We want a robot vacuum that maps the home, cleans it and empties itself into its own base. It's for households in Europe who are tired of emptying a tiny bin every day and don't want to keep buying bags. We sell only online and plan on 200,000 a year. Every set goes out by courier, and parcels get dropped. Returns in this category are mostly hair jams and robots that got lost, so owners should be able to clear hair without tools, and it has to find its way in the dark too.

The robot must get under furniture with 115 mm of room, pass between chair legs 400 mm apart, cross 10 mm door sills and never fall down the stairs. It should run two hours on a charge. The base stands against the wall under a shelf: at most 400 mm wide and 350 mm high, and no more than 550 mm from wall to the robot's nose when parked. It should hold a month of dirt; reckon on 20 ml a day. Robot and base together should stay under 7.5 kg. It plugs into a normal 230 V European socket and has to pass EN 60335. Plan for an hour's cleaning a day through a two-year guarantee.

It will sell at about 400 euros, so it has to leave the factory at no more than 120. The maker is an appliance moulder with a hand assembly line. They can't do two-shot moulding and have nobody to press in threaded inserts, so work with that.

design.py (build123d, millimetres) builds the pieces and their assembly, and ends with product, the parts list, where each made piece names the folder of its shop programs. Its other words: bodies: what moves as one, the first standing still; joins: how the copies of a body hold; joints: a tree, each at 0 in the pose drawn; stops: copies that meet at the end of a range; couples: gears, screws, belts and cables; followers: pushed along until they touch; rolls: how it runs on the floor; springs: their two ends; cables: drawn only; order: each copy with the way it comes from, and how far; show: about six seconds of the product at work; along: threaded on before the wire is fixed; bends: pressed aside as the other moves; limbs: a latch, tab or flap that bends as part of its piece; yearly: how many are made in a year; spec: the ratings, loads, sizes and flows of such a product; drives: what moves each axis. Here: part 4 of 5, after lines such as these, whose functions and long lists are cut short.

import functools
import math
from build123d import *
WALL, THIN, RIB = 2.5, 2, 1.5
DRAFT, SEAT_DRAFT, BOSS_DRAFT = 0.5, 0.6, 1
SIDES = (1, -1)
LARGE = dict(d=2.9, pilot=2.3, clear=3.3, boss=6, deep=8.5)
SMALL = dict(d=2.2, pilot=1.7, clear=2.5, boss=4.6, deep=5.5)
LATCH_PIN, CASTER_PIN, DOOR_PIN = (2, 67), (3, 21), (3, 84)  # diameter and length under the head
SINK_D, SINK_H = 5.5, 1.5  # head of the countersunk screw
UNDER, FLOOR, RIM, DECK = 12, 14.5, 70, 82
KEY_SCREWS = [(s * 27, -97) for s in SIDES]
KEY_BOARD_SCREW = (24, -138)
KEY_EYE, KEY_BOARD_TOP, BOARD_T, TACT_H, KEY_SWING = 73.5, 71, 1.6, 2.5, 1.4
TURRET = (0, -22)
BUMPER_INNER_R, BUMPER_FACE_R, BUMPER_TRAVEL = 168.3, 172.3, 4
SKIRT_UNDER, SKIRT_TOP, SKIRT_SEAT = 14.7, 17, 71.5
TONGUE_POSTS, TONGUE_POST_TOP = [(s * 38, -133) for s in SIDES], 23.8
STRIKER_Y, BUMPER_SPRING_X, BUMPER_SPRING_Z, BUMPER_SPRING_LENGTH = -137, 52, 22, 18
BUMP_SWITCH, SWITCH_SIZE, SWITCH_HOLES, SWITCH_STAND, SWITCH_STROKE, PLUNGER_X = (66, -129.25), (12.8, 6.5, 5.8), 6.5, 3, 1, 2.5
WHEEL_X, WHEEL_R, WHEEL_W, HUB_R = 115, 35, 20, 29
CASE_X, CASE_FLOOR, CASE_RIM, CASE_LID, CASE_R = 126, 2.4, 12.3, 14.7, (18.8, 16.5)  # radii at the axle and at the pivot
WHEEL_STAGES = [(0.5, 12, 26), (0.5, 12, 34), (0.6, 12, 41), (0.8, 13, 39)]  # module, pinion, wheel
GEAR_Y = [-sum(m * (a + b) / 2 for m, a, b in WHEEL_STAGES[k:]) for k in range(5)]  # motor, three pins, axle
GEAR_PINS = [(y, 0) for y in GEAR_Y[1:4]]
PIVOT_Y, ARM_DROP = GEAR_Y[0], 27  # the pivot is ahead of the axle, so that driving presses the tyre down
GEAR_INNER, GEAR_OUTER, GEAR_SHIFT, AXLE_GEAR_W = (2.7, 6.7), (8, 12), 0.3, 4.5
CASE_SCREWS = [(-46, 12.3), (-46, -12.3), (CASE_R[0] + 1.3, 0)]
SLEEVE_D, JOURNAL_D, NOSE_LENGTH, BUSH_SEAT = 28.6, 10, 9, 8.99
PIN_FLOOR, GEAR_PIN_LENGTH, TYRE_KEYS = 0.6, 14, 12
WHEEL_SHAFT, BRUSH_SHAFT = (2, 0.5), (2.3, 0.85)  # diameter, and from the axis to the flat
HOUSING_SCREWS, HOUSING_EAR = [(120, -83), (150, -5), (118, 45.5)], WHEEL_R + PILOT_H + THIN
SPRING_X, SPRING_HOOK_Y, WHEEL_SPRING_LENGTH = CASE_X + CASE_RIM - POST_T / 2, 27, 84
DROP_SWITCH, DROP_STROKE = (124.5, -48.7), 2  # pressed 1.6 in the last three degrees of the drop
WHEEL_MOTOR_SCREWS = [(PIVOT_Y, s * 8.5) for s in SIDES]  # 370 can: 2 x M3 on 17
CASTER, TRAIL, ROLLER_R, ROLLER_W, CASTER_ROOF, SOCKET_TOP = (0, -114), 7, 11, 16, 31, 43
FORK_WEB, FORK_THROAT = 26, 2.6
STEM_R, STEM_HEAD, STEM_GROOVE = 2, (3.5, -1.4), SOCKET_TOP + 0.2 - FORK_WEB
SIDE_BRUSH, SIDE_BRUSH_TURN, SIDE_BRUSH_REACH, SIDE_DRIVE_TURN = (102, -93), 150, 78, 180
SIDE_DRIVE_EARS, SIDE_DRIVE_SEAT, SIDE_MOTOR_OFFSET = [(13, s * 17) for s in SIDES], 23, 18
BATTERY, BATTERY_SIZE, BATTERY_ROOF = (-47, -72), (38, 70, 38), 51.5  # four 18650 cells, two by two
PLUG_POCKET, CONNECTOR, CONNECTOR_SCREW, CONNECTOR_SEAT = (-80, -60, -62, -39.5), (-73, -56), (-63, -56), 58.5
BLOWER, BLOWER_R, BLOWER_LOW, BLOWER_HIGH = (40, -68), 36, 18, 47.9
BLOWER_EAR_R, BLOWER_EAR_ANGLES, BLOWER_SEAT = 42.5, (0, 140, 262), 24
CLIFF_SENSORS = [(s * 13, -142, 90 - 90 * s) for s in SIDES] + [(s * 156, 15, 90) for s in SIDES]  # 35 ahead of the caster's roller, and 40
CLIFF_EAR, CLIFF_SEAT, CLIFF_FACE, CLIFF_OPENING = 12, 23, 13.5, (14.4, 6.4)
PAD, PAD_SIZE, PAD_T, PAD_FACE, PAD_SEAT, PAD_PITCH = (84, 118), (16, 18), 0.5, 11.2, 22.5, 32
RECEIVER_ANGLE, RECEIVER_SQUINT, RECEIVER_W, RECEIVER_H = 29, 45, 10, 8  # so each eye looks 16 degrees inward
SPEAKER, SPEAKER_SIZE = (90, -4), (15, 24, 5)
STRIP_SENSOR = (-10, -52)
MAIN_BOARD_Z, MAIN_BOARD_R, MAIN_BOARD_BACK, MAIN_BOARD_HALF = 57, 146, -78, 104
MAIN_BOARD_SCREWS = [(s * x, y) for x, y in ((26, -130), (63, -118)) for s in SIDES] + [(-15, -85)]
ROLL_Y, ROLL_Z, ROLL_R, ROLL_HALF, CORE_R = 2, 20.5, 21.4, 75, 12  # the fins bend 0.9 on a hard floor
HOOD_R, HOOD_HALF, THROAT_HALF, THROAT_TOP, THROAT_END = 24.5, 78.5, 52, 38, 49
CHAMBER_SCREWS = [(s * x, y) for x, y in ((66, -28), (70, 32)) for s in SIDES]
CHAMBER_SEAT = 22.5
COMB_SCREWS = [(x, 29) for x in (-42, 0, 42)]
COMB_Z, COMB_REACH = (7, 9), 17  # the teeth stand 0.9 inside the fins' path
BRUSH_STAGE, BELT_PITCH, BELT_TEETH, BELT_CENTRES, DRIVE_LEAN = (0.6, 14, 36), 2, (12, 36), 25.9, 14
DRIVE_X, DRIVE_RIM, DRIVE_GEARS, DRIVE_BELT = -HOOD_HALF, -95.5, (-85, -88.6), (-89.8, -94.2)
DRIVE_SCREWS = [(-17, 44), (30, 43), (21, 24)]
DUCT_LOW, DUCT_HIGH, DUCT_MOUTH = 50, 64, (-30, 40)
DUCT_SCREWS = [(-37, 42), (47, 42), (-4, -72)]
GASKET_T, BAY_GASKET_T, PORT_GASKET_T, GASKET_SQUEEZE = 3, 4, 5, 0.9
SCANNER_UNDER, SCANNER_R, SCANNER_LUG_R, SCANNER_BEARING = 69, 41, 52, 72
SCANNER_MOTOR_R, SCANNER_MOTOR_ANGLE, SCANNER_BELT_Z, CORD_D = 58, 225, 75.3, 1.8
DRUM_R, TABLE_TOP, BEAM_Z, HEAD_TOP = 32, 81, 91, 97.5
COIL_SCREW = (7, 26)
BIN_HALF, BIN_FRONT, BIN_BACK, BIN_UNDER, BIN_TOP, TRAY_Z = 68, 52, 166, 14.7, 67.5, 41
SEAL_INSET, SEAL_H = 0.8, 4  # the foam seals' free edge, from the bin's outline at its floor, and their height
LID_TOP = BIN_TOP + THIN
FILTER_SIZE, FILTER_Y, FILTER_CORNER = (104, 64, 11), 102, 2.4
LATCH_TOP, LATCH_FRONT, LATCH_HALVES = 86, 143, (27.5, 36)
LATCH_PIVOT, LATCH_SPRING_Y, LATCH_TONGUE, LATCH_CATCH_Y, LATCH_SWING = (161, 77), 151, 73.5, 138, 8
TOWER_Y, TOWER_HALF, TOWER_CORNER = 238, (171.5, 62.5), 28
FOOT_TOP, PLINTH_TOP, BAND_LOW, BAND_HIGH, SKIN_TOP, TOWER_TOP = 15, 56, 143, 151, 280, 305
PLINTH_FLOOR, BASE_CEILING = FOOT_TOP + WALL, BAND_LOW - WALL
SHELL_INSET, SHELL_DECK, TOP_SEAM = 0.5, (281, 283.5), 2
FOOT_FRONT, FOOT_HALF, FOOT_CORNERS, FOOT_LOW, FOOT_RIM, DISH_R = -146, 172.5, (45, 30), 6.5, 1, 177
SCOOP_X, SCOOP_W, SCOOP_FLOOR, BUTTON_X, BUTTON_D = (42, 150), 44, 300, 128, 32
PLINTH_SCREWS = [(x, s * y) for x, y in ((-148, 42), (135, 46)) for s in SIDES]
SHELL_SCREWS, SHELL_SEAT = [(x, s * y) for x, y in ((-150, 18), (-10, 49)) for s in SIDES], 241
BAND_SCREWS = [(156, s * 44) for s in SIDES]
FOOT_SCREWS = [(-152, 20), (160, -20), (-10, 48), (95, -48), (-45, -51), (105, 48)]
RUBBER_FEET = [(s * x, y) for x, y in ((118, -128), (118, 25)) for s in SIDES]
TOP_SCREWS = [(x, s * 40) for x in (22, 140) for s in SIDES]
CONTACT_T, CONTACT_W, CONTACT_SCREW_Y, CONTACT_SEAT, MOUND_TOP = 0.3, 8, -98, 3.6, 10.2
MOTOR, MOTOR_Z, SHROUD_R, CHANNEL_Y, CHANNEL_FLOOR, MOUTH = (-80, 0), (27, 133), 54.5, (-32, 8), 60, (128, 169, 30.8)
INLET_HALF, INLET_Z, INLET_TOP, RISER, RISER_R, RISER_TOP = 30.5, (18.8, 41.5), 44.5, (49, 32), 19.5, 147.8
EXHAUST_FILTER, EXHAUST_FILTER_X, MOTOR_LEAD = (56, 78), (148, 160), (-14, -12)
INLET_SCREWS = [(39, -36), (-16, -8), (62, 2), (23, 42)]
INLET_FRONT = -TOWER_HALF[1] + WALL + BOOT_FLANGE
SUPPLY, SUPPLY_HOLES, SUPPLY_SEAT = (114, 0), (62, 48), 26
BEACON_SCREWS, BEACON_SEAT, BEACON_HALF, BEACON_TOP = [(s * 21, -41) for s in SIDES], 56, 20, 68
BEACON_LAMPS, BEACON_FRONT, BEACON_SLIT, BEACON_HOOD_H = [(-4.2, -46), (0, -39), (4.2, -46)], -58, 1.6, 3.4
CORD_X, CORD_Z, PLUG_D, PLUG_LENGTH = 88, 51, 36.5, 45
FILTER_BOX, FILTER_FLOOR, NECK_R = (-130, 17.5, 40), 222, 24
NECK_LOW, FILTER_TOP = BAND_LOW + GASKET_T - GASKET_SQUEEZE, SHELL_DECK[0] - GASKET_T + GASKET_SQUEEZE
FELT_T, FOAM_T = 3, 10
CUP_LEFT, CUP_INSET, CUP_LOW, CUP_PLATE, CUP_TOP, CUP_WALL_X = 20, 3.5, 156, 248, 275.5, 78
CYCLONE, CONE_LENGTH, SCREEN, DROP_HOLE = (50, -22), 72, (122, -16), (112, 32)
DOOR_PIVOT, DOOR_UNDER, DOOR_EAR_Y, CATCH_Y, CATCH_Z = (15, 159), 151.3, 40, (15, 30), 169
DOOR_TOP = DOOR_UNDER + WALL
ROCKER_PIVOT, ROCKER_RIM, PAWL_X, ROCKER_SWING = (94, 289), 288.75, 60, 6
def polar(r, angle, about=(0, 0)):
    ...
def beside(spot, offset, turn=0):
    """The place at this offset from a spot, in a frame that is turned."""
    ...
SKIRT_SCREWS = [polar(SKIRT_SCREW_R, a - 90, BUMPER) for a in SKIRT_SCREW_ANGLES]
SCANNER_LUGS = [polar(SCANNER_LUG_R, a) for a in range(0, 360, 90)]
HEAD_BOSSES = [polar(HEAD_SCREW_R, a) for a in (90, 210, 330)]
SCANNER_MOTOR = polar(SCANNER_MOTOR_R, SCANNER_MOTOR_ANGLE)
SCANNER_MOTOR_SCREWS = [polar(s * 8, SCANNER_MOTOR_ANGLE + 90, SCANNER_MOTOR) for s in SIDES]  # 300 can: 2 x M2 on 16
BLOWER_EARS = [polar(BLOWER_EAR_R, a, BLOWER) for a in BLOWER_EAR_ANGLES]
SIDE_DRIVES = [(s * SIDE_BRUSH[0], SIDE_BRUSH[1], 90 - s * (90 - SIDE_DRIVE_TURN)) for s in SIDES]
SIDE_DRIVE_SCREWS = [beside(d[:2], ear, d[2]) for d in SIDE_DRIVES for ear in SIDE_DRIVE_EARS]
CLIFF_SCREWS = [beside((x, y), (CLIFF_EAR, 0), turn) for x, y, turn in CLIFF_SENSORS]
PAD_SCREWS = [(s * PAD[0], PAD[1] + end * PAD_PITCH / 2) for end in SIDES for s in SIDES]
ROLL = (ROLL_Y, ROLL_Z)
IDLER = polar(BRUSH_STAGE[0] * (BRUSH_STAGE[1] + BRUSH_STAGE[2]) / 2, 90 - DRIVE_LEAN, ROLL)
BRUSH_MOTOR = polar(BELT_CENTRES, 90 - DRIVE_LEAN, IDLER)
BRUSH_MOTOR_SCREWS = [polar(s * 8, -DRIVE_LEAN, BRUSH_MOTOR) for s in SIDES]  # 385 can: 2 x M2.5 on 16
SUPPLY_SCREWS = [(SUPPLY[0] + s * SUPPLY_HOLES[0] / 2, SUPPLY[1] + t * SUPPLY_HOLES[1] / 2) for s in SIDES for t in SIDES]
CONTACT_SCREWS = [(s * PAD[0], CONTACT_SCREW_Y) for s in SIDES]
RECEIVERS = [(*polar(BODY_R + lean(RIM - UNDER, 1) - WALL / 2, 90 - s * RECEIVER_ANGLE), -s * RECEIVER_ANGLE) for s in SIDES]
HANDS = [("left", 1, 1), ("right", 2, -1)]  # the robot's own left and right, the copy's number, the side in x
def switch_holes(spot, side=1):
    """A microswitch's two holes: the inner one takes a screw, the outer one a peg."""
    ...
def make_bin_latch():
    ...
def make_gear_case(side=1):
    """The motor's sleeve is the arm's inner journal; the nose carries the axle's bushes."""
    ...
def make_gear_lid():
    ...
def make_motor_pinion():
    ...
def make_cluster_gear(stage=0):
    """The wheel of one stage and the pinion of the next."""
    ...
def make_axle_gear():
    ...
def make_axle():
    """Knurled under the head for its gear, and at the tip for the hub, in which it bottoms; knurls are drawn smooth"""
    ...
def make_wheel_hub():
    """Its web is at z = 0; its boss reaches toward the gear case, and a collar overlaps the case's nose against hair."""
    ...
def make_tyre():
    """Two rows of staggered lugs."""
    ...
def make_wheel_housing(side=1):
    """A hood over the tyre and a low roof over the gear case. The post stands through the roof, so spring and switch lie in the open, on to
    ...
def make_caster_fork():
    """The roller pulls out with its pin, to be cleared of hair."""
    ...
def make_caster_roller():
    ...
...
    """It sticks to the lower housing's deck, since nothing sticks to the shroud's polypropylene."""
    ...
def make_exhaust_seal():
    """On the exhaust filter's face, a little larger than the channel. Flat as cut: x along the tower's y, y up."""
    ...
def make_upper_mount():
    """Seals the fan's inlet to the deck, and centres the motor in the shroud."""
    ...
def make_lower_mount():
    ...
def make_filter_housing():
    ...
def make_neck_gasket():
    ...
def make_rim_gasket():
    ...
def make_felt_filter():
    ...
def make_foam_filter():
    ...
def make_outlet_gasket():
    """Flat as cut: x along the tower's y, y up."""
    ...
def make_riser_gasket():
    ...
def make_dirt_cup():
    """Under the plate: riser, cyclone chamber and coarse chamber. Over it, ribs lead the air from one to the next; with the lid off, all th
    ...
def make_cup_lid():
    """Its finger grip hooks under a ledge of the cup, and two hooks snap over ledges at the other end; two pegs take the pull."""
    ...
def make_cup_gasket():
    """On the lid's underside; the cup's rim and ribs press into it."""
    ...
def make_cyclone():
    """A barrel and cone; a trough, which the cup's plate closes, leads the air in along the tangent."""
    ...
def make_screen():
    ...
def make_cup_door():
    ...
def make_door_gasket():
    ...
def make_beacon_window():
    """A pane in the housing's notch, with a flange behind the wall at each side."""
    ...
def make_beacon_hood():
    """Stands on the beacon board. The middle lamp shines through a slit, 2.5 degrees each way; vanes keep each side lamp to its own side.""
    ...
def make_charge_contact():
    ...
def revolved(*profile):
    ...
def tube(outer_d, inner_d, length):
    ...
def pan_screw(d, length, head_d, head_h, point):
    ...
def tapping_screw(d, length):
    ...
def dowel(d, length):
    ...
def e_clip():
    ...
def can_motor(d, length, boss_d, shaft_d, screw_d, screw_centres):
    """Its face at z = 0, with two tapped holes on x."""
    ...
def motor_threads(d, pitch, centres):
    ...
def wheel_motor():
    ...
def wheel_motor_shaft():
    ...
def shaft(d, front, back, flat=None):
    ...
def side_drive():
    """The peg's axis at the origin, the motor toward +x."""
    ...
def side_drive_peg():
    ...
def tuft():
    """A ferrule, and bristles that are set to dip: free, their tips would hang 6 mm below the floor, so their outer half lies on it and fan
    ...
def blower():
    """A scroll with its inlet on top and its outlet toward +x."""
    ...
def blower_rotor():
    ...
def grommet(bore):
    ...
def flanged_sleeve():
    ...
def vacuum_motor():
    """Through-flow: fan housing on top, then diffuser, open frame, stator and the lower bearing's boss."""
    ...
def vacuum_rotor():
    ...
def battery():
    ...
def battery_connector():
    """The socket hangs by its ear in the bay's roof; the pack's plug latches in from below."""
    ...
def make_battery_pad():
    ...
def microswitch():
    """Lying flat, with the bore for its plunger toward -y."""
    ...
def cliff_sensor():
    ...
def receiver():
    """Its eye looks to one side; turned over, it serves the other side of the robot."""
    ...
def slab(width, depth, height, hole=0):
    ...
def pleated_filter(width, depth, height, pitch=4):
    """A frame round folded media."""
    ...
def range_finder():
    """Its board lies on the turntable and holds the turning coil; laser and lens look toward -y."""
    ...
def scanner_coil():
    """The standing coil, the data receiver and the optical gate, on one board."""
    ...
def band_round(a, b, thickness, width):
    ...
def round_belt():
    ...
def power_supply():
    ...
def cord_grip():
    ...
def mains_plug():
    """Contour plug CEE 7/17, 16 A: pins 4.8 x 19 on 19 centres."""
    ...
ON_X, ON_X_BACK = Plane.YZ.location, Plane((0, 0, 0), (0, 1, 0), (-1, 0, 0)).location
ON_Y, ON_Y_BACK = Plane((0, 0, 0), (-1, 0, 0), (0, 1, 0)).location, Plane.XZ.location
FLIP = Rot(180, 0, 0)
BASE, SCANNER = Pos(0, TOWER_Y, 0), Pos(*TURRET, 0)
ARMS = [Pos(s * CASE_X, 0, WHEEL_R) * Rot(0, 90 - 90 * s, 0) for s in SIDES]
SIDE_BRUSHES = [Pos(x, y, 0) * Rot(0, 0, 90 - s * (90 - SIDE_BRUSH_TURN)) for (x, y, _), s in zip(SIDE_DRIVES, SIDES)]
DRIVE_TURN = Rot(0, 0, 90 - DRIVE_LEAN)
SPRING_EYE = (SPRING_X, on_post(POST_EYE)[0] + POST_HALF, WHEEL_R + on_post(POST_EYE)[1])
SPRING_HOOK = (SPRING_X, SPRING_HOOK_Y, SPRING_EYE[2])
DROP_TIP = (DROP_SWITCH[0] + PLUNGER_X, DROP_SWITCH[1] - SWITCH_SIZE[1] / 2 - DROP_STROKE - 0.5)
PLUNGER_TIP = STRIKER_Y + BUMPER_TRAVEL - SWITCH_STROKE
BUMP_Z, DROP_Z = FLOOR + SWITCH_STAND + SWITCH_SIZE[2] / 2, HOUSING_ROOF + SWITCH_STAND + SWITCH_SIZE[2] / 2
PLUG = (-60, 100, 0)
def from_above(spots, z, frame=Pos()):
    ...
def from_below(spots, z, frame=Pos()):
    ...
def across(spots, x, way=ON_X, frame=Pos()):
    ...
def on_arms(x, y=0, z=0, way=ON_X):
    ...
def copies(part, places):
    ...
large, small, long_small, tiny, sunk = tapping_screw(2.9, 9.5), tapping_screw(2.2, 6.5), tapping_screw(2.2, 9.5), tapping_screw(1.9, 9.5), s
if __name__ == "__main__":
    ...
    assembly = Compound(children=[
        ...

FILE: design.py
        Pos(CASE_X, 0, WHEEL_R) * make_gear_case(1),  # Left gear case-1
        Pos(-CASE_X, 0, WHEEL_R) * make_gear_case(-1),  # Right gear case-1
        *copies(make_gear_lid(), ARMS),  # Gear lid
        *copies(small, [p for arm in ARMS for p in across(CASE_SCREWS, CASE_LID - 1.2, ON_X, arm)]),  # Gear lid screw
        *copies(wheel_motor(), on_arms(0, PIVOT_Y, 0, ON_X * Rot(0, 0, -90))),  # Wheel motor
        *copies(wheel_motor_shaft(), on_arms(0, PIVOT_Y)),  # Wheel motor rotor
        *copies(pan_screw(3, 6, 5.6, 2.4, 0.4), [p for arm in ARMS for p in across(WHEEL_MOTOR_SCREWS, CASE_FLOOR, ON_X, arm)]),  # Wheel motor screw
        *copies(make_motor_pinion(), on_arms(GEAR_INNER[0], PIVOT_Y)),  # Motor pinion
        *copies(make_cluster_gear(0), on_arms(GEAR_INNER[0], GEAR_Y[1])),  # First gear
        *copies(make_cluster_gear(1), on_arms(GEAR_OUTER[1], GEAR_Y[2], 0, ON_X_BACK)),  # Second gear
        *copies(make_cluster_gear(2), on_arms(GEAR_INNER[0], GEAR_Y[3])),  # Third gear
        *copies(make_axle_gear(), on_arms(GEAR_OUTER[1], 0, 0, ON_X_BACK)),  # Axle gear
        *copies(dowel(2, GEAR_PIN_LENGTH), [p for arm in ARMS for p in across(GEAR_PINS, PIN_FLOOR, ON_X, arm)]),  # Gear pin
        *copies(make_axle(), on_arms(GEAR_OUTER[1] - 2, 0, 0, ON_X_BACK)),  # Axle
        *copies(tube(9, 6.02, 4), on_arms(CASE_FLOOR - 4) + on_arms(-NOSE_LENGTH)),  # Axle bush
        *copies(make_wheel_hub(), on_arms(-WHEEL_W - 1)),  # Wheel hub
        *copies(make_tyre(), on_arms(-WHEEL_W / 2 - 0.25)),  # Tyre
        Pos() * make_wheel_housing(1),  # Left wheel housing-1
        Pos() * make_wheel_housing(-1),  # Right wheel housing-1
        *copies(large, from_above([(s * x, y) for s in SIDES for x, y in HOUSING_SCREWS], HOUSING_EAR)),  # Housing screw
        *copies(make_wheel_spring(), [Pos(s * SPRING_X, (SPRING_EYE[1] + SPRING_HOOK_Y - WHEEL_SPRING_LENGTH) / 2, SPRING_EYE[2]) * ON_Y for s in SIDES]),  # Wheel spring
        *copies(microswitch(), [Pos(s * DROP_SWITCH[0], DROP_SWITCH[1], DROP_Z) * Rot(0, 90 - 90 * s, 0) for s in SIDES]),  # Drop switch
        *copies(shaft(2.4, 3.5, 0), [Pos(s * DROP_TIP[0], DROP_TIP[1], DROP_Z) * ON_Y for s in SIDES]),  # Drop switch plunger
        *copies(tiny, from_above([switch_holes((s * DROP_SWITCH[0], DROP_SWITCH[1]), s)[0] for s in SIDES], DROP_Z + SWITCH_SIZE[2] / 2)),  # Drop switch screw
        Pos(*CASTER, 0) * make_caster_fork(),  # Caster fork-1
        Pos(*CASTER, FORK_WEB) * make_caster_stem(),  # Caster stem-1
        Pos(*CASTER, FORK_WEB + STEM_GROOVE + 0.03) * e_clip(),  # Caster clip-1
        Pos(0, CASTER[1] + TRAIL, ROLLER_R) * ON_X * make_caster_roller(),  # Caster roller-1
        Pos(10.6, CASTER[1] + TRAIL, ROLLER_R) * ON_X_BACK * make_hinge_pin(*CASTER_PIN),  # Caster pin-1
        *copies(side_drive(), [Pos(x, y, 0) * Rot(0, 0, turn) for x, y, turn in SIDE_DRIVES]),  # Side brush gearmotor
        *copies(side_drive_peg(), SIDE_BRUSHES),  # Side brush peg
        *copies(large, from_above(SIDE_DRIVE_SCREWS, SIDE_DRIVE_SEAT + THIN)),  # Gearmotor screw
        *copies(make_side_brush(), SIDE_BRUSHES),  # Side brush
        *copies(tuft(), [place * tuft_place for place in SIDE_BRUSHES]),  # Bristle tuft
        Pos() * make_brush_chamber(),  # Brush chamber-1
        *copies(large, from_above(CHAMBER_SCREWS, CHAMBER_SEAT + THIN)),  # Chamber screw
        Pos(-ROLL_HALF, *ROLL) * ON_X * DRIVE_TURN * make_roll_core(),  # Brushroll core-1
        Pos(0.5 - ROLL_HALF, *ROLL) * ON_X * make_roll_fins(),  # Brushroll fins-1
        Pos(ROLL_HALF, *ROLL) * ON_X * Rot(0, 0, -90) * make_roll_end_cap(),  # Roll end cap-1
        Pos() * make_brush_guard(),  # Brush guard-1
        Pos() * make_guard_lip(),  # Guard lip-1
        Pos() * make_comb(),  # Comb-1
        *copies(long_small, from_below(COMB_SCREWS, COMB_Z[0])),  # Comb screw
        Pos() * make_drive_case(),  # Drive case-1
        Pos() * make_drive_cover(),  # Drive cover-1
        *copies(small, across(DRIVE_SCREWS, DRIVE_RIM - THIN, ON_X_BACK)),  # Drive cover screw
        *copies(small, across(DRIVE_SCREWS[:2], DRIVE_X + THIN)),  # Drive screw
        Pos(DRIVE_GEARS[1], *ROLL) * ON_X * DRIVE_TURN * make_roll_gear(),  # Roll gear-1
        Pos(DRIVE_X - 6, *ROLL) * ON_X * tube(12.9, 10, 5),  # Roll bearing inner ring-1
        Pos(DRIVE_X - 6, *ROLL) * ON_X * tube(19, 13.3, 5),  # Roll bearing outer ring-1
        Pos(DRIVE_BELT[1], *IDLER) * ON_X * DRIVE_TURN * make_idler_pulley(),  # Idler pulley-1
        Pos(DRIVE_RIM - 1.5, *IDLER) * ON_X * dowel(2, 18),  # Idler pin-1
        Pos(DRIVE_BELT[1], *BRUSH_MOTOR) * ON_X * make_motor_pulley(),  # Motor pulley-1
        Pos(DRIVE_BELT[1] + 0.2, 0, 0) * ON_X * band_round(*[(*at, teeth * BELT_PITCH / math.pi / 2 - 0.25) for at, teeth in zip((BRUSH_MOTOR, IDLER), BELT_TEETH)], 0.8, 4),  # Brush belt-1
        Pos(DRIVE_X, *BRUSH_MOTOR) * ON_X_BACK * Rot(0, 0, DRIVE_LEAN) * can_motor(27.7, 38, 10, 2.3, 2.5, 16),  # Brush motor-1
        Pos(DRIVE_X, *BRUSH_MOTOR) * ON_X_BACK * shaft(BRUSH_SHAFT[0], DRIVE_X - DRIVE_BELT[1] + 0.5, -39, BRUSH_SHAFT[1]),  # Brush motor rotor-1
        *copies(pan_screw(2.5, 5, 5, 2.1, 0.3), across(BRUSH_MOTOR_SCREWS, DRIVE_X - THIN, ON_X_BACK)),  # Brush motor screw
        Pos(*BLOWER, 0) * blower(),  # Blower-1
        Pos(*BLOWER, 0) * blower_rotor(),  # Blower impeller-1
        *copies(grommet(4), from_above(BLOWER_EARS, BLOWER_SEAT)),  # Blower grommet
        *copies(flanged_sleeve(), from_above(BLOWER_EARS, BLOWER_SEAT)),  # Blower sleeve
        *copies(tapping_screw(2.9, 13), from_above(BLOWER_EARS, BLOWER_SEAT + 4.7)),  # Blower screw
        Pos(*BLOWER, BLOWER_HIGH) * make_blower_gasket(),  # Blower gasket-1
        Pos() * make_fan_duct(),  # Fan duct-1
        Pos() * make_duct_lid(),  # Duct lid-1
        *copies(large, from_above(DUCT_SCREWS, DUCT_LOW + THIN)),  # Duct screw
        Pos(0, THROAT_END + BAY_GASKET_T, 0) * ON_Y_BACK * make_bay_gasket(),  # Bay gasket-1
        Pos() * make_dust_bin(),  # Dust bin-1
        Pos() * make_filter_tray(),  # Filter tray-1
        Pos(0, FILTER_Y, TRAY_Z + RIB) * pleated_filter(*FILTER_SIZE),  # Bin filter-1
        Pos(0, 0, TRAY_Z + RIB + 1) * make_filter_seal(),  # Filter seal-1
        Pos() * make_bin_lid(),  # Bin lid-1
        *copies(make_bin_seal(), [Pos(0, 0, z) for z in (TRAY_Z + RIB, BIN_TOP - 1 - SEAL_H)]),  # Bin seal
        Pos(0, BIN_BACK, BIN_UNDER) * Rot(-DRAFT, 0, 0) * Pos(0, 0, -BIN_UNDER) * ON_Y_BACK * make_port_flap(),  # Port flap-1
        Pos() * make_bin_latch(),  # Bin latch-1
        Pos(LATCH_PIN[1] / 2 + 0.3, *LATCH_PIVOT) * ON_X_BACK * make_hinge_pin(*LATCH_PIN),  # Latch pin-1
        Pos(0, LATCH_SPRING_Y, LID_TOP) * make_latch_spring(),  # Latch spring-1
        SCANNER * make_scanner_base(),  # Scanner base-1
        *copies(small, from_below(SCANNER_LUGS, SCANNER_UNDER, SCANNER)),  # Scanner screw
        SCANNER * scanner_coil(),  # Scanner coil-1
        SCANNER * Pos(*COIL_SCREW, SCANNER_UNDER - 1) * FLIP * small,  # Coil screw-1
        SCANNER * Pos(0, 0, SCANNER_BEARING) * tube(23.8, 20, 7),  # Scanner bearing inner ring-1
        SCANNER * Pos(0, 0, SCANNER_BEARING) * tube(32, 24.2, 7),  # Scanner bearing outer ring-1
        SCANNER * make_turntable(),  # Turntable-1
        SCANNER * range_finder(),  # Laser range finder-1
        SCANNER * make_scanner_head(),  # Scanner head-1
        *copies(small, from_below(HEAD_BOSSES, TABLE_TOP - THIN, SCANNER)),  # Head screw
        SCANNER * Pos(*SCANNER_MOTOR, SCANNER_UNDER) * Rot(0, 0, SCANNER_MOTOR_ANGLE + 90) * can_motor(24.4, 12.5, 6.4, 2, 2, 16),  # Scanner motor-1
        SCANNER * Pos(*SCANNER_MOTOR, SCANNER_UNDER) * shaft(2, SCANNER_BELT_Z + 2.2 - SCANNER_UNDER, -12.5),  # Scanner motor rotor-1
        *copies(pan_screw(2, 4, 4, 1.6, 0.25), from_above(SCANNER_MOTOR_SCREWS, SCANNER_UNDER + THIN, SCANNER)),  # Scanner motor screw
        SCANNER * Pos(*SCANNER_MOTOR, SCANNER_BELT_Z) * make_scanner_pulley(),  # Scanner pulley-1
        SCANNER * Pos(0, 0, SCANNER_BELT_Z) * round_belt(),  # Scanner belt-1
        Pos(*BATTERY, UNDER) * battery(),  # Battery-1
        Pos(*BATTERY, BATTERY_ROOF - THIN) * make_battery_pad(),  # Battery pad-1
        Pos() * battery_connector(),  # Battery connector-1
        Pos(*CONNECTOR_SCREW, CONNECTOR_SEAT + RIB) * small,  # Connector screw-1
        Pos(0, 0, MAIN_BOARD_Z) * make_main_board(),  # Main board-1
        *copies(large, from_above(MAIN_BOARD_SCREWS, MAIN_BOARD_Z + BOARD_T)),  # Main board screw
        Pos(0, 0, KEY_BOARD_TOP - BOARD_T) * make_key_board(),  # Key board-1
        *copies(long_small, from_below(KEY_SCREWS, KEY_BOARD_TOP - BOARD_T) + from_below([KEY_BOARD_SCREW], KEY_BOARD_TOP - BOARD_T)),  # Key board screw
        *copies(cliff_sensor(), [Pos(x, y, 0) * Rot(0, 0, turn) for x, y, turn in CLIFF_SENSORS]),  # Cliff sensor
        *copies(large, from_above(CLIFF_SCREWS, CLIFF_SEAT + THIN)),  # Cliff sensor screw
        *copies(receiver(), [Pos(x, y, RIM - RECEIVER_H / 2) * Rot(0, 0, turn) * Rot(0, 90 - 90 * s, 0) for (x, y, turn), s in zip(RECEIVERS, SIDES)]),  # Beacon receiver
        Pos(*STRIP_SENSOR, FLOOR + 5) * slab(12, 20, 1.6, SMALL["clear"]),  # Magnetic strip sensor-1
        Pos(*STRIP_SENSOR, FLOOR + 6.6) * small,  # Strip sensor screw-1
        Pos(*SPEAKER, FLOOR) * slab(*SPEAKER_SIZE),  # Speaker-1
        *copies(make_charge_pad(), from_above(PAD_SCREWS[:2], 0)),  # Charge pad
        *copies(large, from_above(PAD_SCREWS, PAD_SEAT + PAD_T)),  # Pad screw
        BASE * make_foot(),  # Foot-1
        *copies(revolved((0, -4), (4.2, -4), (5, 0), (0, 0)), from_above(RUBBER_FEET, FOOT_LOW - WALL, BASE)),  # Rubber foot
        *copies(large, from_below(FOOT_SCREWS, FOOT_TOP - WALL, BASE)),  # Foot screw
        *copies(make_charge_contact(), from_above(CONTACT_SCREWS, 0, BASE)),  # Charge contact
        *copies(tapping_screw(1.9, 4.5), from_below(CONTACT_SCREWS, CONTACT_SEAT - CONTACT_T, BASE)),  # Contact screw

        BASE * make_plinth(),  # Plinth-1
        *copies(large, from_below(PLINTH_SCREWS, BASE_CEILING - 9 - THIN, BASE)),  # Plinth screw
        BASE * make_lower_housing(),  # Lower housing-1
        BASE * make_band(),  # Ribbed band-1
        *copies(small, from_below(BAND_SCREWS, BASE_CEILING + 0.8, BASE)),  # Band screw
        BASE * make_upper_shell(),  # Upper shell-1
        *copies(large, from_below(SHELL_SCREWS, SHELL_SEAT - THIN, BASE)),  # Shell screw
        BASE * make_filter_lid(),  # Filter lid-1
        BASE * Pos(0, 0, SHELL_DECK[0] - 0.3) * make_lid_seal(),  # Lid seal-1
        BASE * make_top_panel(),  # Top panel-1
        *copies(sunk, from_below(TOP_SCREWS, SHELL_DECK[0], BASE)),  # Top panel screw
        BASE * make_release_rocker(),  # Release rocker-1
        BASE * Pos(ROCKER_PIVOT[0], -13, ROCKER_PIVOT[1]) * ON_Y * dowel(3, 26),  # Rocker pin-1
        BASE * Pos(BUTTON_X, 0, SHELL_DECK[1]) * make_rocker_spring(),  # Rocker spring-1
        BASE * make_side_cover(),  # Side cover-1
        BASE * make_inlet_duct(),  # Inlet duct-1
        *copies(sunk, from_below(INLET_SCREWS, FOOT_TOP, BASE)),  # Inlet screw
        BASE * Pos(0, INLET_FRONT, 0) * ON_Y_BACK * make_inlet_boot(),  # Inlet boot-1
        BASE * Pos(*RISER, RISER_TOP) * make_riser_gasket(),  # Riser gasket-1
        BASE * make_motor_shroud(),  # Motor shroud-1
        BASE * make_motor_guard(),  # Motor guard-1
        BASE * shroud_tape(),  # Shroud tape-1
        BASE * Pos(*MOTOR_LEAD, CHANNEL_FLOOR - 1.5) * grommet(3.2),  # Motor lead grommet-1
        BASE * Pos(*MOTOR, 0) * vacuum_motor(),  # Vacuum motor-1
        BASE * Pos(*MOTOR, 0) * vacuum_rotor(),  # Vacuum motor rotor-1
        BASE * Pos(*MOTOR, MOTOR_Z[1]) * make_upper_mount(),  # Upper motor mount-1
        BASE * Pos(*MOTOR, MOTOR_Z[0]) * make_lower_mount(),  # Lower motor mount-1
        BASE * Pos(EXHAUST_FILTER_X[0], 0, CHANNEL_FLOOR + THIN + EXHAUST_FILTER[1] / 2) * ON_X * pleated_filter(*EXHAUST_FILTER, EXHAUST_FILTER_X[1] - EXHAUST_FILTER_X[0]),  # Exhaust filter-1
        BASE * Pos(EXHAUST_FILTER_X[1], 0, 0) * ON_X * make_exhaust_seal(),  # Exhaust seal-1
        BASE * make_filter_housing(),  # Filter housing-1
        BASE * Pos(*MOTOR, BAND_LOW) * make_neck_gasket(),  # Neck gasket-1
        BASE * Pos(0, 0, FILTER_TOP) * make_rim_gasket(),  # Rim gasket-1
        BASE * Pos(0, 0, FILTER_FLOOR + 6) * make_felt_filter(),  # Felt filter-1
        *copies(make_foam_filter(), [BASE * Pos(0, 0, FILTER_FLOOR + 6 + FELT_T + k * FOAM_T) for k in range(2)]),  # Foam filter
        BASE * Pos(FILTER_BOX[1] - 0.2, 0, 0) * ON_X * make_outlet_gasket(),  # Outlet gasket-1
        BASE * make_dirt_cup(),  # Dirt cup-1
        BASE * make_cup_lid(),  # Cup lid-1
        BASE * Pos(0, 0, CUP_TOP - GASKET_T) * make_cup_gasket(),  # Cup gasket-1
        BASE * make_bin_skin(),  # Cup skin-1
        BASE * Pos(0, CUP_INSET - TOWER_HALF[1], BAND_HIGH) * Rot(-DRAFT, 0, 0) * Pos(0, 0, -BAND_HIGH) * ON_Y_BACK * make_fill_window(),  # Fill window-1
        BASE * Pos(*CYCLONE, CUP_PLATE) * make_cyclone(),  # Cyclone-1
        BASE * Pos(*SCREEN, CUP_PLATE) * make_screen(),  # Screen-1
        BASE * make_cup_door(),  # Cup door-1
        BASE * Pos(0, 0, DOOR_TOP) * make_door_gasket(),  # Door gasket-1
        BASE * Pos(DOOR_PIVOT[0], DOOR_EAR_Y + 1.7, DOOR_PIVOT[1]) * ON_Y_BACK * make_hinge_pin(*DOOR_PIN),  # Door pin-1
        BASE * Pos(*SUPPLY, SUPPLY_SEAT) * power_supply(),  # Power supply-1
        *copies(large, from_above(SUPPLY_SCREWS, SUPPLY_SEAT + BOARD_T, BASE)),  # Supply screw
        BASE * Pos(0, 0, BEACON_SEAT) * make_beacon_board(),  # Beacon board-1
        BASE * Pos(0, 0, BEACON_SEAT + BOARD_T) * make_beacon_hood(),  # Beacon hood-1
        *copies(tapping_screw(2.9, 13), from_above(BEACON_SCREWS, BEACON_SEAT + BOARD_T + BEACON_HOOD_H + RIB, BASE)),  # Beacon board screw
        BASE * make_beacon_window(),  # Beacon window-1
        BASE * Pos(CORD_X, TOWER_HALF[1] - WALL / 2, CORD_Z) * cord_grip(),  # Cord grip-1
        BASE * Pos(*PLUG) * mains_plug(),  # Mains plug-1
    ])


def named(piece, count, first=1):
    return [f"{piece}-{k}" for k in range(first, first + (count if isinstance(count, int) else len(count)))]


def made(name, material, finish, folder=None, **more):
    return {name: {"folder": folder or name.lower().replace(" ", "_"), "material": material, "finish": finish, **more}}


def bought(what, *names, **more):
    return {name: {"bought": what, **more} for name in names}


def unit(what, finish, material, **grams):
    """A bought unit; each keyword is one of its pieces, with its mass."""
    return {name.replace("_", " "): {"bought": what, "finish": finish, "material": material, "grams": g} for name, g in grams.items()}


def put(what, way=None, travel=100, **more):
    return {"put": [what] if isinstance(what, str) else what, **({"from": way, "travel": travel} if way else {}), **more}


def group(name, *steps):
    return {"group": name, "steps": list(steps)}


def hinge(name, on, at, axis, **more):
    return {"name": name, "type": "hinge", "on": on, "moves": name, "at": list(at), "axis": axis, **more}


def slide(name, on, at, axis, length, **more):
    return {"name": name, "type": "slide", "on": on, "moves": name, "at": list(at), "axis": axis, "range": [0, length], **more}


def in_base(x, y, z):
    return [x, y + TOWER_Y, z]


X, Y, UP, MINUS_X, MINUS_Y, DOWN = [1, 0, 0], [0, 1, 0], [0, 0, 1], [-1, 0, 0], [0, -1, 0], [0, 0, -1]
BLACK, GLOSS, SATIN, SILVER, SMOKE = "#2b2b2c plastic", "#0b0b0c plastic", "#5d5e60 paint", "#8d8f92 paint", "#060607 plastic"
WHITE, GREY, RUBBER, FOAM, STEEL, RED = "#e6e4dc plastic", "#55575a plastic", "#1e1e1f rubber", "#303032 foam", "zinc steel", "red rubber"
WHEEL_GEARS = ["Motor pinion", "First gear", "Second gear", "Third gear", "Axle gear"]
WHEEL_BODIES = ["motor", "first gear", "second gear", "third gear", "wheel"]

pieces = {
    **made("Chassis", "ABS", BLACK), **made("Top frame", "ABS", BLACK), **made("Top cover", "ABS", BLACK), **made("Deck panel", "ABS", SILVER),
    **made("Indicator lens", "PC", SMOKE), **made("Key pad", "ABS", BLACK), **made("Turret cap", "ABS", GLOSS),
    **made("Bottom cover", "ABS", BLACK), **made("Battery door", "ABS", BLACK), **made("Battery pad", "foam", FOAM),
    **made("Bumper", "ABS", BLACK), **made("Bumper window", "PC", SMOKE), **made("Rub strip", "TPE", RUBBER), **made("Bumper skirt", "ABS", BLACK),
    **made("Bumper spring", "spring steel", "blackened steel"), **made("Wheel spring", "spring steel", "blackened steel"), **made("Latch spring", "spring steel", "blackened steel"), **made("Rocker spring", "spring steel", "blackened steel"),
    **made("Left gear case", "ABS", BLACK), **made("Right gear case", "ABS", BLACK), **made("Gear lid", "ABS", BLACK),
    **made("Motor pinion", "acetal (POM)", WHITE), **made("First gear", "PA6", WHITE), **made("Second gear", "acetal (POM)", WHITE), **made("Third gear", "PA6", WHITE), **made("Axle gear", "acetal (POM)", WHITE),
    **made("Axle", "cold-heading steel C10C", STEEL), **made("Wheel hub", "ABS", GREY), **made("Tyre", "TPE", RUBBER),
    **made("Left wheel housing", "ABS", BLACK), **made("Right wheel housing", "ABS", BLACK),
    **made("Caster fork", "PA6", BLACK), **made("Caster roller", "acetal (POM)", BLACK), **made("Caster stem", "cold-heading steel C10C", STEEL), **made("Side brush", "PA6", GREY),
    **made("Caster pin", "cold-heading steel C10C", STEEL), **made("Latch pin", "cold-heading steel C10C", STEEL), **made("Door pin", "cold-heading steel C10C", STEEL),
    **made("Bin seal", "foam", FOAM), **made("Lid seal", "foam", FOAM), **made("Exhaust seal", "foam", FOAM), **made("Neck gasket", "foam", FOAM), **made("Rim gasket", "foam", FOAM),
    **made("Filter seal", "foam", FOAM), **made("Cup gasket", "foam", FOAM), **made("Motor guard", "ABS V0", GREY), **made("Beacon hood", "ABS", BLACK),
    **made("Brush chamber", "ABS", GREY), **made("Brushroll core", "PA6", BLACK), **made("Brushroll fins", "TPE", "#1f6f80 rubber"), **made("Roll end cap", "acetal (POM)", GREY),
    **made("Brush guard", "ABS", GREY), **made("Guard lip", "TPE", RUBBER), **made("Comb", "PA6", BLACK), **made("Drive case", "ABS", BLACK), **made("Drive cover", "ABS", BLACK),
    **made("Roll gear", "PA6", WHITE), **made("Idler pulley", "acetal (POM)", WHITE), **made("Motor pulley", "acetal (POM)", WHITE),
    **made("Fan duct", "ABS", BLACK), **made("Duct lid", "ABS", BLACK), **made("Blower gasket", "foam", FOAM), **made("Bay gasket", "foam", FOAM),
    **made("Dust bin", "ABS", BLACK), **made("Filter tray", "ABS", GREY), **made("Bin lid", "ABS", BLACK), **made("Port flap", "silicone", RUBBER), **made("Bin latch", "ABS", BLACK),
    **made("Scanner base", "PC-ABS", BLACK), **made("Turntable", "PC-ABS", BLACK), **made("Scanner head", "ABS", GLOSS), **made("Scanner pulley", "brass C360", "brass"),
    **made("Main board", "FR4", "green"), **made("Key board", "FR4", "green"), **made("Beacon board", "FR4", "green"),
    **made("Charge pad", "steel DC01", "nickel"), **made("Charge contact", "phosphor bronze", "nickel", flexible=True),
    **made("Foot", "ABS", BLACK), **made("Plinth", "ABS V0", GLOSS), **made("Lower housing", "ABS V0", GLOSS), **made("Ribbed band", "ABS", "#b4b5b7 paint"), **made("Upper shell", "ABS", SATIN),
    **made("Filter lid", "ABS", SATIN), **made("Top panel", "ABS", SATIN), **made("Release rocker", "ABS", BLACK), **made("Side cover", "ABS V0", GLOSS), **made("Beacon window", "PC", SMOKE),
    **made("Inlet duct", "ABS", BLACK), **made("Inlet boot", "silicone", RUBBER), **made("Riser gasket", "foam", FOAM), **made("Outlet gasket", "foam", FOAM), **made("Door gasket", "foam", FOAM),
    **made("Motor shroud", "PP V0", GREY), **made("Upper motor mount", "rubber EPDM", RUBBER), **made("Lower motor mount", "rubber EPDM", RUBBER),
    **made("Filter housing", "ABS", GREY), **made("Felt filter", "felt", "white felt"), **made("Foam filter", "foam", "#d8dadc foam"),
    **made("Dirt cup", "ABS", "#6f7173 plastic"), **made("Cup lid", "ABS", GREY), **made("Cup skin", "ABS", SATIN), **made("Fill window", "PC", "clear"),
    **made("Cyclone", "ABS", GREY), **made("Screen", "ABS", GREY), **made("Cup door", "ABS", GREY),
    **bought("TAPPING 2.9x9.5", "Cover screw", "Skirt screw", "Tongue screw", "Housing screw", "Gearmotor screw", "Chamber screw", "Duct screw", "Main board screw", "Cliff sensor screw", "Pad screw",
             "Foot screw", "Plinth screw", "Shell screw", "Supply screw"),
    **bought("TAPPING 2.9x13", "Blower screw", "Beacon board screw"), **bought("TAPPING 1.9x4.5", "Contact screw"), **bought("TAPPING 2.2x9.5", "Turret screw", "Comb screw", "Key board screw"),
    **bought("TAPPING 2.2x6.5", "Gear lid screw", "Drive cover screw", "Drive screw", "Scanner screw", "Head screw", "Strip sensor screw", "Band screw", "Coil screw", "Connector screw"),
    **bought("TAPPING 1.9x9.5", "Bump switch screw", "Drop switch screw"),
    **bought("countersunk thread-forming screw 2.9 x 9.5", "Bottom screw", "Door screw", "Top panel screw", "Inlet screw", finish=STEEL, material="steel", grams=0.5,
             threads=[{"male": True, "d": LARGE["d"], "pitch": -1.3, "from": [0, 0, -SINK_H], "to": [0, 0, -9.5]}]),
    **bought("ISO7045 M3x6", "Wheel motor screw"), **bought("ISO7045 M2.5x5", "Brush motor screw"), **bought("ISO7045 M2x4", "Scanner motor screw"),  # all three with a locking patch
    **bought("ISO2338 2x14", "Gear pin"), **bought("ISO2338 2x18", "Idler pin"), **bought("ISO2338 3x26", "Rocker pin"), **bought("DIN6799 3.2", "Caster clip"), **bought("FOOT 10x4", "Rubber foot"),
    **bought("BEARING 6800", "Roll bearing inner ring", "Roll bearing outer ring"), **bought("BEARING 6804", "Scanner bearing inner ring", "Scanner bearing outer ring"),
    **unit("wide washer ISO 7093, 3.2 x 9", STEEL, "steel", Tongue_washer=0.3),
    **unit("oil-filled sintered bronze bush 6 x 9 x 4", "bronze", "sintered bronze", Axle_bush=1),
    **unit("370 DC motor 14.4 V 6 W 5200 rpm, suppressed, with flatted shaft and eight-pole Hall encoder", STEEL, "steel", Wheel_motor=58, Wheel_motor_rotor=3),
    **unit("385 DC motor 14.4 V 12 W 9000 rpm, suppressed, with flatted shaft", STEEL, "steel", Brush_motor=74, Brush_motor_rotor=1.8),
    **unit("300 DC motor 5 V 0.5 W 1550 rpm, suppressed", STEEL, "steel", Scanner_motor=21, Scanner_motor_rotor=0.5),
    **unit("DC motor 14.4 V 1.5 W with 50:1 gearbox, 160 rpm, suppressed, with grooved square peg", BLACK, "acetal (POM)", Side_brush_gearmotor=48, Side_brush_peg=3),
    **unit("brushless DC motor 14.4 V 15 W 15000 rpm in a centrifugal fan, with driver and speed signal", BLACK, "PBT-GF30", Blower=115, Blower_impeller=35),
    **unit("universal vacuum motor 230 V 650 W 33000 rpm, double insulated, suppressed, with ball bearings and thermal cut-out", STEEL, "steel", Vacuum_motor=780, Vacuum_motor_rotor=70),
    **unit("lithium-ion battery pack 14.8 V 3.5 Ah 52 Wh with thermistor and a protection board for 8 A", "#a9d06a plastic", "PVC", Battery=210),
    **unit("latching battery connector 10 A, plug and panel socket", WHITE, "PA6", Battery_connector=3),
    **unit("microswitch 0.1 A, pin plunger, sprung", BLACK, "PBT-GF30", Bump_switch=1, Bump_switch_plunger=0.1),
    **unit("wheel-drop microswitch 0.1 A, sprung pin plunger that switches after 0.6 of its 2 mm", BLACK, "PBT-GF30", Drop_switch=1, Drop_switch_plunger=0.1),
    **unit("infrared cliff sensor 3.3 V", SMOKE, "PC", Cliff_sensor=4),
    **unit("infrared beacon receiver 3.3 V 38 kHz", SMOKE, "PC", Beacon_receiver=2),
    **unit("infrared wall and beacon sensor strip 3.3 V", BLACK, "PET", Bumper_sensor_strip=8),  # a flexible circuit, which its supplier builds to order
    **unit("Hall sensor module 3.3 V for boundary strips", "green", "FR4", Magnetic_strip_sensor=2),
    **unit("loudspeaker 15 x 24, 8 ohm 1 W", BLACK, "PC", Speaker=4),
    **unit("laser triangulation range finder 5 V, class 1, with receiving coil and optical data link", BLACK, "PC", Laser_range_finder=38),
    **unit("power coil 5 V with optical data receiver and optical gate encoder", "green", "FR4", Scanner_coil=9),
    **unit("toothed belt GT2, 2 mm pitch, 102 x 4", RUBBER, "rubber", Brush_belt=1),
    **unit("round elastic drive belt 72 x 1.8", RUBBER, "rubber", Scanner_belt=1),
    **unit("rubber grommet for 5.4 hole", RUBBER, "rubber", Blower_grommet=0.3, Motor_lead_grommet=0.3),
    **unit("flanged sleeve 3.1 x 4 x 4.2", STEEL, "steel", Blower_sleeve=0.3),
    **unit("self-adhesive foam tape 4 x 3", FOAM, "foam", Shroud_tape=1),
    **unit("nylon bristle tuft 2.4 x 60, set at 15 degrees", BLACK, "PA6", Bristle_tuft=0.5),
    **unit("pleated filter 104 x 64 x 11 in an ABS frame", WHITE, "ABS", Bin_filter=20),
    **unit("pleated filter 56 x 78 x 12 in an ABS frame", WHITE, "ABS", Exhaust_filter=16),
    **unit("power supply 230 V to 24 V 1 A, isolated, with 5 A fuse and motor relay", "green", "FR4", Power_supply=110),
    **unit("strain relief bush that clamps a 6 mm cord", BLACK, "PA6", Cord_grip=3),
    **unit("mains plug CEE 7/17 250 V 16 A on a two-core cord 2 x 0.75, 1.2 m", BLACK, "PVC", Mains_plug=85),
}
for motor, threads in (("Wheel motor", (3, 0.5, 17)), ("Brush motor", (2.5, 0.45, 16)), ("Scanner motor", (2, 0.4, 16))):
    pieces[motor]["threads"] = motor_threads(*threads)

bodies = {
    "robot": ["Chassis-1"],
    "bumper": ["Bumper-1", "Bumper window-1", "Rub strip-1", "Bumper skirt-1", "Bumper sensor strip-1", *named("Skirt screw", SKIRT_SCREWS)],
    "caster": ["Caster fork-1", "Caster stem-1", "Caster clip-1", "Caster pin-1"], "caster roller": ["Caster roller-1"],
    "brushroll": ["Brushroll core-1", "Brushroll fins-1", "Roll gear-1", "Roll bearing inner ring-1"], "idler": ["Idler pulley-1"], "brush motor": ["Brush motor rotor-1", "Motor pulley-1"],
    "blower": ["Blower impeller-1"],
    "scanner": ["Turntable-1", "Scanner head-1", "Laser range finder-1", "Scanner bearing outer ring-1", *named("Head screw", HEAD_BOSSES)], "scanner motor": ["Scanner motor rotor-1", "Scanner pulley-1"],
    "dust bin": ["Dust bin-1", "Filter tray-1", "Bin filter-1", "Filter seal-1", "Bin lid-1", "Port flap-1", "Latch pin-1", "Latch spring-1", *named("Bin seal", 2)], "bin latch": ["Bin latch-1"],
    "dock": [*[f"{name}-1" for name in ("Foot", "Plinth", "Lower housing", "Ribbed band", "Upper shell", "Top panel", "Rocker spring", "Side cover", "Inlet duct", "Inlet boot", "Riser gasket", "Motor shroud",
                                        "Vacuum motor", "Upper motor mount", "Lower motor mount", "Exhaust filter", "Filter housing", "Felt filter", "Outlet gasket", "Power supply", "Beacon board",
                                        "Beacon hood", "Beacon window", "Motor guard", "Cord grip", "Mains plug", "Motor lead grommet", "Shroud tape", "Exhaust seal", "Neck gasket", "Rim gasket")],
             *named("Rubber foot", RUBBER_FEET), *named("Foot screw", FOOT_SCREWS), *named("Charge contact", 2), *named("Contact screw", 2), *named("Plinth screw", PLINTH_SCREWS), *named("Band screw", BAND_SCREWS),
             *named("Shell screw", SHELL_SCREWS), *named("Top panel screw", TOP_SCREWS), *named("Inlet screw", INLET_SCREWS), *named("Foam filter", 2), *named("Supply screw", SUPPLY_SCREWS),
             *named("Beacon board screw", BEACON_SCREWS)],
    "base fan": ["Vacuum motor rotor-1"], "filter lid": ["Filter lid-1", "Lid seal-1"], "release rocker": ["Release rocker-1", "Rocker pin-1"],
    "dirt cup": ["Dirt cup-1", "Cup lid-1", "Cup gasket-1", "Cup skin-1", "Fill window-1", "Cyclone-1", "Screen-1", "Door pin-1"], "cup door": ["Cup door-1", "Door gasket-1"],
}

# Glue is double-sided tape, primed on the rub strip, or a foam's own adhesive back; on the scanner's pulley it is retaining compound
# Welds are ultrasonic, and their energy directors, which melt away, are not drawn
# A press of foam, felt or rubber is a squeeze or a stretch: the bin's lid and tray, the filters and the tyres come off by hand
joins = [
    ["Deck panel-1", "Top cover-1", "glue"], ["Indicator lens-1", "Top cover-1", "glue"], ["Speaker-1", "Chassis-1", "glue"], ["Battery pad-1", "Chassis-1", "glue"],
    ["Bumper window-1", "Bumper-1", "glue"], ["Rub strip-1", "Bumper-1", "glue"], ["Bumper sensor strip-1", "Bumper-1", "glue"],
    ["Caster stem-1", "Caster fork-1", "press"], ["Caster pin-1", "Caster fork-1", "snap"],
    ["Brushroll fins-1", "Brushroll core-1", "press"], ["Roll bearing inner ring-1", "Roll gear-1", "press"], ["Roll bearing outer ring-1", "Drive case-1", "press"],
    ["Idler pin-1", "Drive case-1", "press"], ["Motor pulley-1", "Brush motor rotor-1", "press"], ["Brush guard-1", "Chassis-1", "snap"],
    ["Duct lid-1", "Fan duct-1", "weld"], ["Blower gasket-1", "Blower-1", "glue"], ["Bay gasket-1", "Fan duct-1", "glue"],
    ["Bin seal-1", "Filter tray-1", "glue"], ["Bin seal-2", "Bin lid-1", "glue"], *[[seal, "Dust bin-1", "press"] for seal in named("Bin seal", 2)],
    ["Filter seal-1", "Bin filter-1", "glue"], ["Filter seal-1", "Filter tray-1", "press"], ["Latch pin-1", "Bin lid-1", "press"],
    ["Port flap-1", "Dust bin-1", "press"],  # buttoned on by three studs; the base's suction bends it open, which is no joint here
    ["Scanner bearing inner ring-1", "Scanner base-1", "press"], ["Scanner bearing outer ring-1", "Turntable-1", "press"], ["Scanner pulley-1", "Scanner motor rotor-1", "glue"],
    *[[foot, "Foot-1", "glue"] for foot in named("Rubber foot", RUBBER_FEET)],
    *[[f"{end} motor mount-1", "Vacuum motor-1", "press"] for end in ("Upper", "Lower")], ["Lower motor mount-1", "Motor shroud-1", "press"],
    ["Rocker pin-1", "Release rocker-1", "press"], ["Side cover-1", "Motor shroud-1", "snap"], ["Riser gasket-1", "Lower housing-1", "glue"], ["Outlet gasket-1", "Filter housing-1", "glue"],
    ["Shroud tape-1", "Lower housing-1", "glue"], ["Exhaust seal-1", "Exhaust filter-1", "glue"], ["Neck gasket-1", "Lower housing-1", "glue"], ["Rim gasket-1", "Filter housing-1", "glue"], ["Lid seal-1", "Filter lid-1", "glue"],
    *[[sheet, "Filter housing-1", "press"] for sheet in ("Felt filter-1", *named("Foam filter", 2))],
    *[[f"{name}-1", "Dirt cup-1", "weld"] for name in ("Cup skin", "Fill window", "Cyclone", "Screen")], ["Cup lid-1", "Dirt cup-1", "snap"], ["Cup gasket-1", "Cup lid-1", "glue"],
    ["Door pin-1", "Dirt cup-1", "press"], ["Door gasket-1", "Cup door-1", "glue"],
]

joints = [
    slide("bumper", "robot", (0, TONGUE_POSTS[0][1], SKIRT_TOP), Y, BUMPER_TRAVEL),  # it also skews a degree in its slots, so that a glancing knock works one switch only
    hinge("caster", "robot", (*CASTER, CASTER_ROOF), UP), hinge("caster roller", "caster", (0, CASTER[1] + TRAIL, ROLLER_R), X),
    hinge("brushroll", "robot", (0, *ROLL), X), hinge("idler", "robot", (DRIVE_GEARS[1], *IDLER), X), hinge("brush motor", "robot", (DRIVE_X, *BRUSH_MOTOR), X),
    hinge("blower", "robot", (*BLOWER, BLOWER_SEAT), UP),
    hinge("scanner", "robot", (*TURRET, SCANNER_BELT_Z), UP), hinge("scanner motor", "robot", (*beside(TURRET, SCANNER_MOTOR), SCANNER_UNDER), UP),
    slide("dock", "robot", in_base(0, 0, FOOT_TOP), Y, 400, comes_out=True),  # the base stands still and the robot drives off it on its wheels
    slide("dust bin", "robot", (0, FILTER_Y, BIN_UNDER), Y, 130, comes_out=True, after={"dock": 400, "bin latch": LATCH_SWING}, holds_by=["Bin latch-1", "Top cover-1"]),
    hinge("bin latch", "dust bin", (0, *LATCH_PIVOT), X, range=[0, LATCH_SWING]),
    hinge("base fan", "dock", in_base(*MOTOR, sum(MOTOR_Z) / 2), UP),
    slide("filter lid", "dock", in_base(*MOTOR, TOWER_TOP), UP, 40, loose=True),  # it sticks in its hatch by its foam seal
    hinge("release rocker", "dock", in_base(ROCKER_PIVOT[0], 0, ROCKER_PIVOT[1]), Y, range=[0, ROCKER_SWING]),
    slide("dirt cup", "dock", in_base(CUP_WALL_X, 0, BAND_HIGH), X, 180, comes_out=True, after={"release rocker": ROCKER_SWING}, holds_by=["Release rocker-1", "Cup lid-1"]),
    hinge("cup door", "dirt cup", in_base(DOOR_PIVOT[0], 0, DOOR_PIVOT[1]), Y, range=[0, 90], after={"release rocker": ROCKER_SWING, "dirt cup": 180, "door catch": 5}, holds_by=["Cup door-1", "Dirt cup-1"]),
]

stops = [{"joint": "bumper", "at": at, "between": ["Bumper skirt-1", "Chassis-1"]} for at in (0, BUMPER_TRAVEL)]
stops += [{"joint": "bin latch", "at": at, "between": ["Bin latch-1", "Bin lid-1"]} for at in (0, LATCH_SWING)]
stops += [{"joint": "release rocker", "at": at, "between": ["Release rocker-1", "Upper shell-1"]} for at in (0, ROCKER_SWING)]

couples = [
    {"follows": "idler", "drive": "brushroll", "ratio": -BRUSH_STAGE[2] / BRUSH_STAGE[1], "between": ["Idler pulley-1", "Roll gear-1"]},
    {"follows": "brush motor", "drive": "idler", "between": ["Motor pulley-1", "Idler pulley-1"], "belt": "Brush belt-1"},
    {"follows": "scanner motor", "drive": "scanner", "between": ["Scanner pulley-1", "Turntable-1"], "belt": "Scanner belt-1"},
]

drives = [
    {"joint": "brushroll", "by": ["Brush motor-1", "Brush motor rotor-1"], "rated": 0.06, "peak": 0.25, "speed": 7000},
    {"joint": "blower", "by": ["Blower-1", "Blower impeller-1"], "rated": 0.006, "peak": 0.012, "speed": 90000},
    {"joint": "scanner", "by": ["Scanner motor-1", "Scanner motor rotor-1"], "rated": 0.004, "peak": 0.01, "speed": 1800},
    {"joint": "base fan", "by": ["Vacuum motor-1", "Vacuum motor rotor-1"], "rated": 0.11, "peak": 0.25, "speed": 198000},
]

springs = [
    {"copy": "Latch spring-1", "from": ["dust bin", [0, LATCH_SPRING_Y, LID_TOP]], "to": ["bin latch", [0, LATCH_SPRING_Y, LATCH_TOP - THIN]]},
    {"copy": "Rocker spring-1", "from": ["dock", in_base(BUTTON_X, 0, SHELL_DECK[1])], "to": ["release rocker", in_base(BUTTON_X, 0, SCOOP_FLOOR)]},
]

followers, arm_groups = [], []
for hand, n, s in HANDS:
    arm, case, housing = f"{hand} arm", f"{hand.title()} gear case-1", f"{hand.title()} wheel housing-1"
    gears, pins, lid_screws, motor_screws = [f"{g}-{n}" for g in WHEEL_GEARS], named("Gear pin", 3, 3 * n - 2), named("Gear lid screw", 3, 3 * n - 2), named("Wheel motor screw", 2, 2 * n - 1)
    bushes, motor, rotor, axle, hub, tyre = [f"Axle bush-{n}", f"Axle bush-{n + 2}"], f"Wheel motor-{n}", f"Wheel motor rotor-{n}", f"Axle-{n}", f"Wheel hub-{n}", f"Tyre-{n}"
    outward, inward = [s, 0, 0], [-s, 0, 0]
    bodies[arm] = [case, f"Gear lid-{n}", motor, *pins, *lid_screws, *motor_screws, *bushes]
    for name, gear, others, y in zip(WHEEL_BODIES, gears, ([rotor], [], [], [], [axle, hub, tyre]), GEAR_Y):
        bodies[f"{hand} {name}"] = [gear, *others]
    bodies[f"{hand} side brush"] = [f"Side brush-{n}", f"Side brush peg-{n}", f"Bristle tuft-{n}"]
    bodies[f"{hand} plunger"], bodies[f"{hand} drop plunger"] = [f"Bump switch plunger-{n}"], [f"Drop switch plunger-{n}"]
    joints += [hinge(arm, "robot", (s * WHEEL_X, PIVOT_Y, WHEEL_R), MINUS_X, range=[0, ARM_DROP], lifted=True),
               *[hinge(f"{hand} {name}", arm, (s * (WHEEL_X if name == "wheel" else CASE_X + CASE_RIM / 2), y, WHEEL_R), X) for name, y in zip(WHEEL_BODIES, GEAR_Y)],
               hinge(f"{hand} side brush", "robot", (s * SIDE_BRUSH[0], SIDE_BRUSH[1], FLOOR), [0, 0, -s]),
               slide(f"{hand} plunger", "robot", (s * (BUMP_SWITCH[0] + PLUNGER_X), PLUNGER_TIP, BUMP_Z), Y, SWITCH_STROKE),
               slide(f"{hand} drop plunger", "robot", (s * DROP_TIP[0], DROP_TIP[1], DROP_Z), Y, DROP_STROKE)]
    stops += [{"joint": arm, "at": at, "between": [case, housing]} for at in (0, ARM_DROP)]
    couples += [{"follows": f"{hand} {WHEEL_BODIES[k]}", "drive": f"{hand} {WHEEL_BODIES[k + 1]}", "ratio": -WHEEL_STAGES[k][2] / WHEEL_STAGES[k][1], "between": gears[k:k + 2]} for k in (3, 2, 1, 0)]
    followers += [{"joint": f"{hand} plunger", "between": [f"Bump switch plunger-{n}", "Bumper skirt-1"], "toward": -1},
                  {"joint": f"{hand} drop plunger", "between": [f"Drop switch plunger-{n}", case], "toward": -1}]
    drives += [{"joint": f"{hand} wheel", "by": [motor, rotor], "rated": 0.25, "peak": 0.8, "speed": 490},
               {"joint": f"{hand} side brush", "by": [f"Side brush gearmotor-{n}", f"Side brush peg-{n}"], "rated": 0.02, "peak": 0.08, "speed": 960}]
    springs += [{"copy": f"Wheel spring-{n}", "from": ["robot", [s * SPRING_HOOK[0], *SPRING_HOOK[1:]]], "to": [arm, [s * SPRING_EYE[0], *SPRING_EYE[1:]]]},
                {"copy": f"Bumper spring-{n}", "from": ["bumper", [s * BUMPER_SPRING_X, STRIKER_Y, BUMPER_SPRING_Z]], "to": ["robot", [s * BUMPER_SPRING_X, STRIKER_Y + BUMPER_SPRING_LENGTH, BUMPER_SPRING_Z]]}]
    joins += [*[[part, case, "press"] for part in pins + bushes], [gears[0], rotor, "press"], [gears[4], axle, "press"], [hub, axle, "press"], [tyre, hub, "press"], [f"Bristle tuft-{n}", f"Side brush-{n}", "press"], [f"Side brush-{n}", f"Side brush peg-{n}", "snap"]]
    arm_groups += [
        group(f"{hand} wheel", put(hub), put(tyre, outward, 25)),
        group(f"{hand} axle", put(gears[4]), put(axle, outward, 35)),
        group(arm, put(case), put(bushes[0], outward, 20), put(bushes[1], inward, 10), put([motor, rotor], inward, 40), put(motor_screws, outward, 20), put(pins, outward, 20),
              put(gears[0], outward, 15), put([gears[1], gears[3]], outward, 15), put(gears[2], outward, 15), put(f"@{hand} axle", outward, 35), put(f"@{hand} wheel", inward, 25),
              put(f"Gear lid-{n}", outward, 10), put(lid_screws, outward, 10)),
        group(f"{hand} housing", put(housing), put([f"Drop switch-{n}", f"Drop switch plunger-{n}"], UP, 25), put(f"Drop switch screw-{n}", UP, 25)),
        group(f"{hand} side brush", put(f"Side brush-{n}"), put(f"Bristle tuft-{n}", [*polar(1, 90 - s * (90 - SIDE_BRUSH_TURN)), 0], 12)),
    ]

order = [
    put("Chassis-1"),
    put([*named("Cliff sensor", CLIFF_SENSORS), *named("Charge pad", 2), *named("Beacon receiver", 2), "Speaker-1", "Magnetic strip sensor-1", "Battery connector-1"], UP, 70),
    put([*named("Cliff sensor screw", CLIFF_SCREWS), *named("Pad screw", PAD_SCREWS), "Strip sensor screw-1", "Connector screw-1"], UP, 70),
    *[put([f"Bump switch-{n}", f"Bump switch plunger-{n}"], UP, 70) for n in (1, 2)], put(named("Bump switch screw", 2), UP, 70),
    *[put([f"Side brush gearmotor-{n}", f"Side brush peg-{n}"], UP, 70) for n in (1, 2)], put(named("Gearmotor screw", SIDE_DRIVE_SCREWS), UP, 70),
    group("caster roller", put("Caster roller-1"), put("Caster pin-1", X, 25)),
    group("caster", put("Caster fork-1"), put("Caster stem-1", DOWN, 45), put("@caster roller", DOWN, 30)),
    put("@caster", DOWN, 45), put("Caster clip-1", path=[[0, -8, 0], [0, 0, 40]]),
    *arm_groups,
    put(["@left arm", "@right arm"], UP, 80), put(["@left housing", "@right housing"], UP, 50), put(named("Housing screw", 6), UP, 60), put(named("Wheel spring", 2), UP, 30),
    group("brush drive", put("Drive case-1"), put(["Roll bearing inner ring-1", "Roll bearing outer ring-1"], MINUS_X, 25), put(["Brush motor-1", "Brush motor rotor-1"], X, 25), put(named("Brush motor screw", 2), MINUS_X, 25),
          put(["Idler pin-1", "Roll gear-1"], MINUS_X, 30), put(["Idler pulley-1", "Motor pulley-1"], MINUS_X, 15), put("Brush belt-1", in_place="wound"), put("Drive cover-1", MINUS_X, 10), put(named("Drive cover screw", DRIVE_SCREWS), MINUS_X, 10)),
    group("brushroll", put("Brushroll core-1"), put("Brushroll fins-1", MINUS_X, 155), put("Roll end cap-1", X, 15)),

    group("brush module", put("Brush chamber-1"), put("@brushroll", DOWN, 40), put("@brush drive", MINUS_X, 45), put(named("Drive screw", 2), X, 10)),
    put("@brush module", UP, 80), put(named("Chamber screw", CHAMBER_SCREWS), UP, 60),
    group("blower", put(["Blower-1", "Blower impeller-1"]), put(named("Blower grommet", BLOWER_EARS), UP, 30), put(named("Blower sleeve", BLOWER_EARS), UP, 30), put("Blower gasket-1", UP, 10)),
    put("@blower", UP, 70), put(named("Blower screw", BLOWER_EARS), UP, 60),
    group("fan duct", put("Fan duct-1"), put("Duct lid-1", UP, 10)), put("@fan duct", UP, 40), put(named("Duct screw", DUCT_SCREWS), UP, 40), put("Bay gasket-1", Y, 130),
    group("bumper", put("Bumper-1"), put(["Bumper window-1", "Rub strip-1"], MINUS_Y, 180), put("Bumper sensor strip-1", Y, 180), put("Bumper skirt-1", DOWN, 70), put(named("Skirt screw", SKIRT_SCREWS), DOWN, 70)),
